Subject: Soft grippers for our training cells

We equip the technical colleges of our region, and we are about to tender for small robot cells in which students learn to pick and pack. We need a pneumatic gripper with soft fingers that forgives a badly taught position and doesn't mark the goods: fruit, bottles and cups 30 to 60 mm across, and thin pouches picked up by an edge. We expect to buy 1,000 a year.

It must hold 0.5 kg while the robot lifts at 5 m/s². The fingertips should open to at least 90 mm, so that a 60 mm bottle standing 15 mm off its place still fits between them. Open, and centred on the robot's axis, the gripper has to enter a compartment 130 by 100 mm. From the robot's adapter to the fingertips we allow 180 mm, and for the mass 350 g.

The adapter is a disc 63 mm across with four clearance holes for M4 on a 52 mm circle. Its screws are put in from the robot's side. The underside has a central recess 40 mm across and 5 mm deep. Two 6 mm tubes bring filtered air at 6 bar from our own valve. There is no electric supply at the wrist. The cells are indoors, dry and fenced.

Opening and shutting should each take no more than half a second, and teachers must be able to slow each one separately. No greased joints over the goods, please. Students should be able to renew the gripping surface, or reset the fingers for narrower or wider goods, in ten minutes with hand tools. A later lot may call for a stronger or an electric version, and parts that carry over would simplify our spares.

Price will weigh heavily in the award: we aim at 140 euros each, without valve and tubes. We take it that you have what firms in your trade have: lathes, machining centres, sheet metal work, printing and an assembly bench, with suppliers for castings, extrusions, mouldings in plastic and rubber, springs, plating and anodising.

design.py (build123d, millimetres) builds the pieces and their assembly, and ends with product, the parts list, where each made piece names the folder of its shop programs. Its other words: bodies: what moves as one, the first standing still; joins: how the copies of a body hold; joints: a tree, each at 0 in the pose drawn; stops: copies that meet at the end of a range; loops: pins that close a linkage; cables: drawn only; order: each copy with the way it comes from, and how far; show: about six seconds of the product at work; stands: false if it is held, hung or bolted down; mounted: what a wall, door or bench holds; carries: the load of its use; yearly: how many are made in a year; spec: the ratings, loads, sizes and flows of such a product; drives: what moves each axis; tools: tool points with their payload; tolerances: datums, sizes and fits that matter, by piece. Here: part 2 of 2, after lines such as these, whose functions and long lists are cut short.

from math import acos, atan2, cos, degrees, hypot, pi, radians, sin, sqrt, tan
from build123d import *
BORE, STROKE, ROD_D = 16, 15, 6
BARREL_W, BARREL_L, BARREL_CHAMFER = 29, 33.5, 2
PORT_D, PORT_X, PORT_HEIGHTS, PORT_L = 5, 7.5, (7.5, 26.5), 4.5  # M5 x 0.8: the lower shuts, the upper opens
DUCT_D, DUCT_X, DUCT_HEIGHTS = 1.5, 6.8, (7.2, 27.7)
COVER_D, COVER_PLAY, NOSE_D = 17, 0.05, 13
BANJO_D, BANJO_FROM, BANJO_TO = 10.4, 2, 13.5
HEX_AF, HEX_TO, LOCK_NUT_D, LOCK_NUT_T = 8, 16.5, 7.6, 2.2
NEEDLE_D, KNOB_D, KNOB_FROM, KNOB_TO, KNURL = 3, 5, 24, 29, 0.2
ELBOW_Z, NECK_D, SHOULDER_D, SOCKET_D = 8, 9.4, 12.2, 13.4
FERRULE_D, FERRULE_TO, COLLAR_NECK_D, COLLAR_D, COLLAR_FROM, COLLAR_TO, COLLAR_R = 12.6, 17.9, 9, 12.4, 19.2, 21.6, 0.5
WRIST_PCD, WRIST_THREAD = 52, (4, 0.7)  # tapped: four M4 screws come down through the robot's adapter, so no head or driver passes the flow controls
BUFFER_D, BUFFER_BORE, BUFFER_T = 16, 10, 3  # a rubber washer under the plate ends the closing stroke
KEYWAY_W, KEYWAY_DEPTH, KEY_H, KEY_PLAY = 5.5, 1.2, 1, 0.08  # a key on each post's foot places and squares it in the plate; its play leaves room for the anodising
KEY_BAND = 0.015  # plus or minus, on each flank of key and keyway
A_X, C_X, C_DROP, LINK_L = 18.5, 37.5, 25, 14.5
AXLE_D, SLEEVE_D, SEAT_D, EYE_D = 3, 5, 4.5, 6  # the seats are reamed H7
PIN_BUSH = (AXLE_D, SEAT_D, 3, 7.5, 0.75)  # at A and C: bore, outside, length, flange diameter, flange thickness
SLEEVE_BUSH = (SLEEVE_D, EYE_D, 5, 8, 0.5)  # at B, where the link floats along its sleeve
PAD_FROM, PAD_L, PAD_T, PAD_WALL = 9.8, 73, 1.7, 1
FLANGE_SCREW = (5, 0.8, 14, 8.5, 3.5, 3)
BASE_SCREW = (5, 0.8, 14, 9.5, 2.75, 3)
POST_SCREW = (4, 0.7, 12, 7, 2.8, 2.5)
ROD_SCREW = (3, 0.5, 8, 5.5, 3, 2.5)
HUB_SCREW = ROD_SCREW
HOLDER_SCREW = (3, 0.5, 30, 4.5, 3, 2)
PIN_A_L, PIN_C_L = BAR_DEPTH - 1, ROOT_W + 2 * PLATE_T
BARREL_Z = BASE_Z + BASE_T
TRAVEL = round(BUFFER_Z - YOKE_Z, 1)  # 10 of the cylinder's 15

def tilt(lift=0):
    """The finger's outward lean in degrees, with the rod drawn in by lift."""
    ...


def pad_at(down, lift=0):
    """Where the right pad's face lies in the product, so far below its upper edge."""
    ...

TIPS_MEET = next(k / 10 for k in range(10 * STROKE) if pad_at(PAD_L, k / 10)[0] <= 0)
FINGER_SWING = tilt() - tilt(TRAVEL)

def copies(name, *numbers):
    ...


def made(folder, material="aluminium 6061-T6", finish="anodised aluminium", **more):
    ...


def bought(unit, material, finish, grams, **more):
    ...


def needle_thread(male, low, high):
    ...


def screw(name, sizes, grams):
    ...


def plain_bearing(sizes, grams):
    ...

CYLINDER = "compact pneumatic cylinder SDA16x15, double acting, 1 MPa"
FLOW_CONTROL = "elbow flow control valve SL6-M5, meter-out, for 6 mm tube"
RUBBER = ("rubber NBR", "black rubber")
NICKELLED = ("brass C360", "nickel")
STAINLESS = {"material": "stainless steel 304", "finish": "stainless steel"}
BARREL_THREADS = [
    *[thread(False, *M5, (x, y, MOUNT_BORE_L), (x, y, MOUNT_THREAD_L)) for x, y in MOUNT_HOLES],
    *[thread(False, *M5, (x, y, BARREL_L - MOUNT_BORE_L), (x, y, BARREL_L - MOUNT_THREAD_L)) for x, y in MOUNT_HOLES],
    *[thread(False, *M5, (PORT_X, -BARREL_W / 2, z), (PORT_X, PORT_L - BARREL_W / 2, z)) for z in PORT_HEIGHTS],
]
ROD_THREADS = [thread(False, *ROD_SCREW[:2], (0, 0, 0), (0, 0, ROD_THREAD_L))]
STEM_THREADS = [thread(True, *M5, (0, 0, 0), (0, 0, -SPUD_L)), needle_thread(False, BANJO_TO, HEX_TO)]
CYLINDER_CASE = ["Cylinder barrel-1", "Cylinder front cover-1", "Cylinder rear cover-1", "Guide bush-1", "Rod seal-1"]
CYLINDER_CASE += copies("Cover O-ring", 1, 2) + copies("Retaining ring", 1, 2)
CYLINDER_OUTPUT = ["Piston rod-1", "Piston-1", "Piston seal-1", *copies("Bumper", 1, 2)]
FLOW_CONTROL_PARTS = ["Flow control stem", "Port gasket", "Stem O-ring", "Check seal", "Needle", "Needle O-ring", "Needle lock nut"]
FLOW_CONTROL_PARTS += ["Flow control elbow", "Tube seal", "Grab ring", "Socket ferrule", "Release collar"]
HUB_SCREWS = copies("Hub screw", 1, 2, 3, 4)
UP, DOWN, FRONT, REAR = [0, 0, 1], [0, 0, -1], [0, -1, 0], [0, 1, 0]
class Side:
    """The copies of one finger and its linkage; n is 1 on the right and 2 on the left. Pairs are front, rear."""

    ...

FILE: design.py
def put(what, way=None, travel=0):
    step = {"put": [what] if isinstance(what, str) else what}
    return {**step, "from": way, "travel": travel} if way else step


def press_bushes(bushes):
    """Each goes in until its flange bears."""
    return [put(bushes[0], FRONT, 10), put(bushes[1], REAR, 10)]


def side_order(s):
    """The holder is built on its front plate, everything over a pin or screw that is already there; pin A closes the loop last."""
    lean = radians(tilt())
    tipward = [s.way * sin(lean), 0, -cos(lean)]
    holder = [
        put(s.plates[0]),
        put(s.pin_c, REAR, 10),  # down to the anvil, flush with the plate
        put(s.screws, FRONT, 35),
        put(s.sleeve, REAR, 35),
        put(f"@{s.name} link", REAR, 35),
        put(f"@{s.name} post", REAR, 35),
        put(f"@{s.name} soft finger", REAR, 35),
        put(s.plates[1], REAR, 10),  # until it bears on the sleeve and the root core
        put(s.nuts, REAR, 10),
    ]
    return [
        {"group": f"{s.name} post", "steps": [put(s.post), *press_bushes(s.c)]},
        {"group": f"{s.name} link", "steps": [put(s.link), *press_bushes(s.b)]},
        {"group": f"{s.name} soft finger", "steps": [put(s.finger), put(s.core, [0, s.way, 0], 25), put(s.pad, tipward, 80)]},
        {"group": f"{s.name} holder", "steps": holder},
        put(f"@{s.name} holder", DOWN, 30),
        put(s.post_screws, UP, 15),
        put(s.pin_a, FRONT, 20),  # the rear cheek lies on the anvil, and the punch's shoulder stops on the front one
    ]


def airway(port, room):
    """From a tube socket to the room on one side of the piston."""
    mouth = [PORT_X + COLLAR_FROM, -BARREL_W / 2 - ELBOW_Z, BARREL_Z + PORT_HEIGHTS[port]]
    return {"of": "air", "bar": BAR, "in": mouth, "out": [0, (BORE + NOSE_D) / 4, BARREL_Z + room]}


RIGHT, LEFT = Side("right", 1, 1), Side("left", 2, -1)
BAR, PAYLOAD_KG, GRIP_NEWTONS, GRIP_POINT = 6, 0.5, 15, pad_at(PAD_L / 2)
OPEN_NEWTONS, SHUT_NEWTONS = (round(BAR / 10 * pi / 4 * (BORE**2 - rod**2)) for rod in (0, ROD_D))  # the rod side grips

product = {
    "name": "Pneumatic fin ray gripper, two fingers",
    "yearly": 1000,
    "pieces": {
        "Flange": made("flange"),
        "Base plate": made("base_plate"),
        "Post": made("post"),
        "Yoke": made("yoke"),
        "Hub disc": made("hub_disc"),
        "Link": made("link"),
        "Side plate": made("side_plate"),
        "Sleeve": made("sleeve", "stainless steel 303", "stainless steel"),
        "Finger": made("finger", "TPU", "#86d5e0 plastic"),
        "Root core": made("root_core", "acetal (POM)", "white plastic"),
        "Pad": made("pad", "silicone", "#c81e22 rubber"),
        "Cylinder barrel": bought(CYLINDER, "aluminium 6063-T6", "anodised aluminium", 51, threads=BARREL_THREADS),
        "Cylinder front cover": bought(CYLINDER, "aluminium 6061-T6", "aluminium", 2.8),
        "Cylinder rear cover": bought(CYLINDER, "aluminium 6061-T6", "aluminium", 2.1),
        "Cover O-ring": bought(CYLINDER, *RUBBER, 0.05),
        "Retaining ring": bought(CYLINDER, "spring steel", "blackened steel", 0.6),
        "Guide bush": bought(CYLINDER, "sintered bronze", "bronze", 0.8),
        "Rod seal": bought(CYLINDER, *RUBBER, 0.1),
        "Piston rod": bought(CYLINDER, "steel C45", "chrome", 6.6, threads=ROD_THREADS),
        "Piston": bought(CYLINDER, "aluminium 6061-T6", "aluminium", 1.7),
        "Piston seal": bought(CYLINDER, *RUBBER, 0.15),
        "Bumper": bought(CYLINDER, *RUBBER, 0.07),
        "Flow control stem": bought(FLOW_CONTROL, *NICKELLED, 4.2, threads=STEM_THREADS),
        "Stem O-ring": bought(FLOW_CONTROL, *RUBBER, 0.01),
        "Check seal": bought(FLOW_CONTROL, *RUBBER, 0.04),
        "Port gasket": bought(FLOW_CONTROL, *RUBBER, 0.02),
        "Needle": bought(FLOW_CONTROL, *NICKELLED, 1.6, threads=[needle_thread(True, BANJO_TO, KNOB_FROM)]),
        "Needle O-ring": bought(FLOW_CONTROL, *RUBBER, 0.01),
        "Needle lock nut": bought(FLOW_CONTROL, *NICKELLED, 0.7, threads=[needle_thread(False, HEX_TO, HEX_TO + LOCK_NUT_T)]),
        "Flow control elbow": bought(FLOW_CONTROL, "PBT-GF30", "black plastic", 1.7),
        "Tube seal": bought(FLOW_CONTROL, *RUBBER, 0.15),
        "Grab ring": bought(FLOW_CONTROL, "stainless spring steel 301", "stainless steel", 0.1),
        "Socket ferrule": bought(FLOW_CONTROL, *NICKELLED, 1.4),
        "Release collar": bought(FLOW_CONTROL, "acetal (POM)", "#5570f0 plastic", 0.6),
        "Pin bush": plain_bearing(PIN_BUSH, 0.07),
        "Sleeve bush": plain_bearing(SLEEVE_BUSH, 0.08),
        "Buffer": bought(f"rubber washer {BUFFER_D}x{BUFFER_BORE}x{BUFFER_T}, 90 Shore A", "rubber NBR", "light grey rubber", 0.5),
        "Link pin": {"bought": f"ISO2338 {AXLE_D}x{PIN_A_L}"},
        "Post pin": {"bought": f"ISO2338 {AXLE_D}x{PIN_C_L}"},
        "Flange screw": screw("low head socket cap screw DIN 7984", FLANGE_SCREW, 3.5),
        "Post screw": screw("low head socket cap screw DIN 7984", POST_SCREW, 1.8),
        "Holder screw": screw("small head socket cap screw", HOLDER_SCREW, 1.7),
        "Base screw": {"bought": f"ISO7380 M{BASE_SCREW[0]}x{BASE_SCREW[2]}", **STAINLESS},
        "Hub screw": {"bought": f"ISO4762 M{HUB_SCREW[0]}x{HUB_SCREW[2]}", **STAINLESS},
        "Rod screw": {"bought": f"ISO4762 M{ROD_SCREW[0]}x{ROD_SCREW[2]}", **STAINLESS},
        "Holder nut": {"bought": f"ISO10511 M{HOLDER_SCREW[0]}", **STAINLESS},
    },
    "bodies": {
        "frame": ["Flange-1"],
        "slider": [*CYLINDER_OUTPUT, "Yoke-1", "Hub disc-1", "Rod screw-1", *HUB_SCREWS, *RIGHT.a, *LEFT.a],
        **RIGHT.bodies(),
        **LEFT.bodies(),
    },
    "joins": [
        *RIGHT.joins(),
        *LEFT.joins(),
        ["Buffer-1", "Base plate-1", "glue"],
        *[[f"Socket ferrule-{n}", f"Flow control elbow-{n}", "press"] for n in (1, 2)],
    ],
    "joints": [
        {"name": "piston", "type": "slide", "on": "frame", "moves": "slider", "at": [0, 0, BARREL_Z], "axis": UP, "range": [0, TRAVEL]},
        *RIGHT.joints(),
        *LEFT.joints(),
    ],
    "loops": [RIGHT.loop(), LEFT.loop()],
    "stops": [
        {"joint": "piston", "at": 0, "between": ["Bumper-1", "Cylinder front cover-1"]},
        {"joint": "piston", "at": TRAVEL, "between": ["Yoke-1", "Buffer-1"]},
    ],
    # Rated is the shutting force and peak the opening force, at 0.6 MPa and without the seals' friction
    "drives": [{"joint": "piston", "by": ["Cylinder barrel-1", "Piston rod-1"], "rated": SHUT_NEWTONS, "peak": OPEN_NEWTONS, "speed": 50}],
    "tools": [{"on": "Pad-1", "at": RIGHT.at(GRIP_POINT), "payload_kg": PAYLOAD_KG}],
    "carries": [{"on": ["Pad-1", "Pad-2"], "newtons": 9.81 * PAYLOAD_KG}],
    # No electrics and no sensors. The one supply is air at 0.2 to 0.6 MPa from the user's 5/2 valve, by two 6 mm tubes
    # that plug into the flow controls: the upper opens, the lower shuts. Valve and tubes are not part of the gripper.
    "cables": [],
    "order": [
        put(CYLINDER_CASE + CYLINDER_OUTPUT),
        {"group": "base", "steps": [put("Base plate-1"), put("Buffer-1", DOWN, 10)]},
        put("@base", DOWN, 30),
        put(copies("Base screw", 1, 2), DOWN, 20),
        {"group": "yoke", "steps": [put("Yoke-1"), *press_bushes(RIGHT.a), *press_bushes(LEFT.a), put("Hub disc-1", DOWN, 10), put(HUB_SCREWS, DOWN, 12)]},
        put("@yoke", DOWN, 20),
        put("Rod screw-1", DOWN, 12),
        *side_order(RIGHT),
        *side_order(LEFT),
        *[put([f"{part}-{n}" for part in FLOW_CONTROL_PARTS] + [f"Stem O-ring-{n + 2}"], FRONT, 15) for n in (1, 2)],
        put("Flange-1", UP, 10),
        put(copies("Flange screw", 1, 2), UP, 20),
    ],
    "show": [
        {"move": {"piston": TIPS_MEET}, "seconds": 1.5},
        {"move": {"piston": 0}, "seconds": 1},
        {"move": {"piston": 0.6 * TRAVEL}, "seconds": 1},
        {"move": {"piston": 0}, "seconds": 1},
        {"move": {"piston": TIPS_MEET}, "seconds": 0.5},
        {"move": {"piston": 0}, "seconds": 0.5},
    ],
    "tolerances": {
        "Post": {"features": [{"at": [s * (KEYWAY_W - KEY_PLAY) / 2, C_DROP + KEY_H / 2, 0], "place": KEY_BAND} for s in (1, -1)]},
        "Base plate": {"features": [{"at": [s * C_X + t * KEYWAY_W / 2, 0, KEYWAY_DEPTH / 2], "place": KEY_BAND} for s in (1, -1) for t in (1, -1)]},
    },
    "stands": False,
    "mounted": ["Flange-1"],
    "spec": {
        "grams": 280,
        "mates": [["Flange-1", f"PCD {WRIST_PCD}"], ["Flange-1", f"M{WRIST_THREAD[0]}"]],
        # N mm on each finger where the shut tips stall it; 860 when open. Seals and bushes take about 15% of it
        "work": [{"drive": "piston", "by": "fluid", "out": "right finger", "travel": int(FINGER_SWING), "newtons": 740, "rated": SHUT_NEWTONS}],
        "loads": [
            {"in": "Cylinder barrel-1", "bar": BAR},
            # The parts are sized for the grip that the cylinder would give without friction
            *[{"on": s.pad, "newtons": GRIP_NEWTONS, "way": [s.way, 0, 0], "at": s.at(GRIP_POINT)} for s in (RIGHT, LEFT)],
        ],
        "flows": [airway(0, DUCT_HEIGHTS[0]), airway(1, DUCT_HEIGHTS[1])],
    },
}
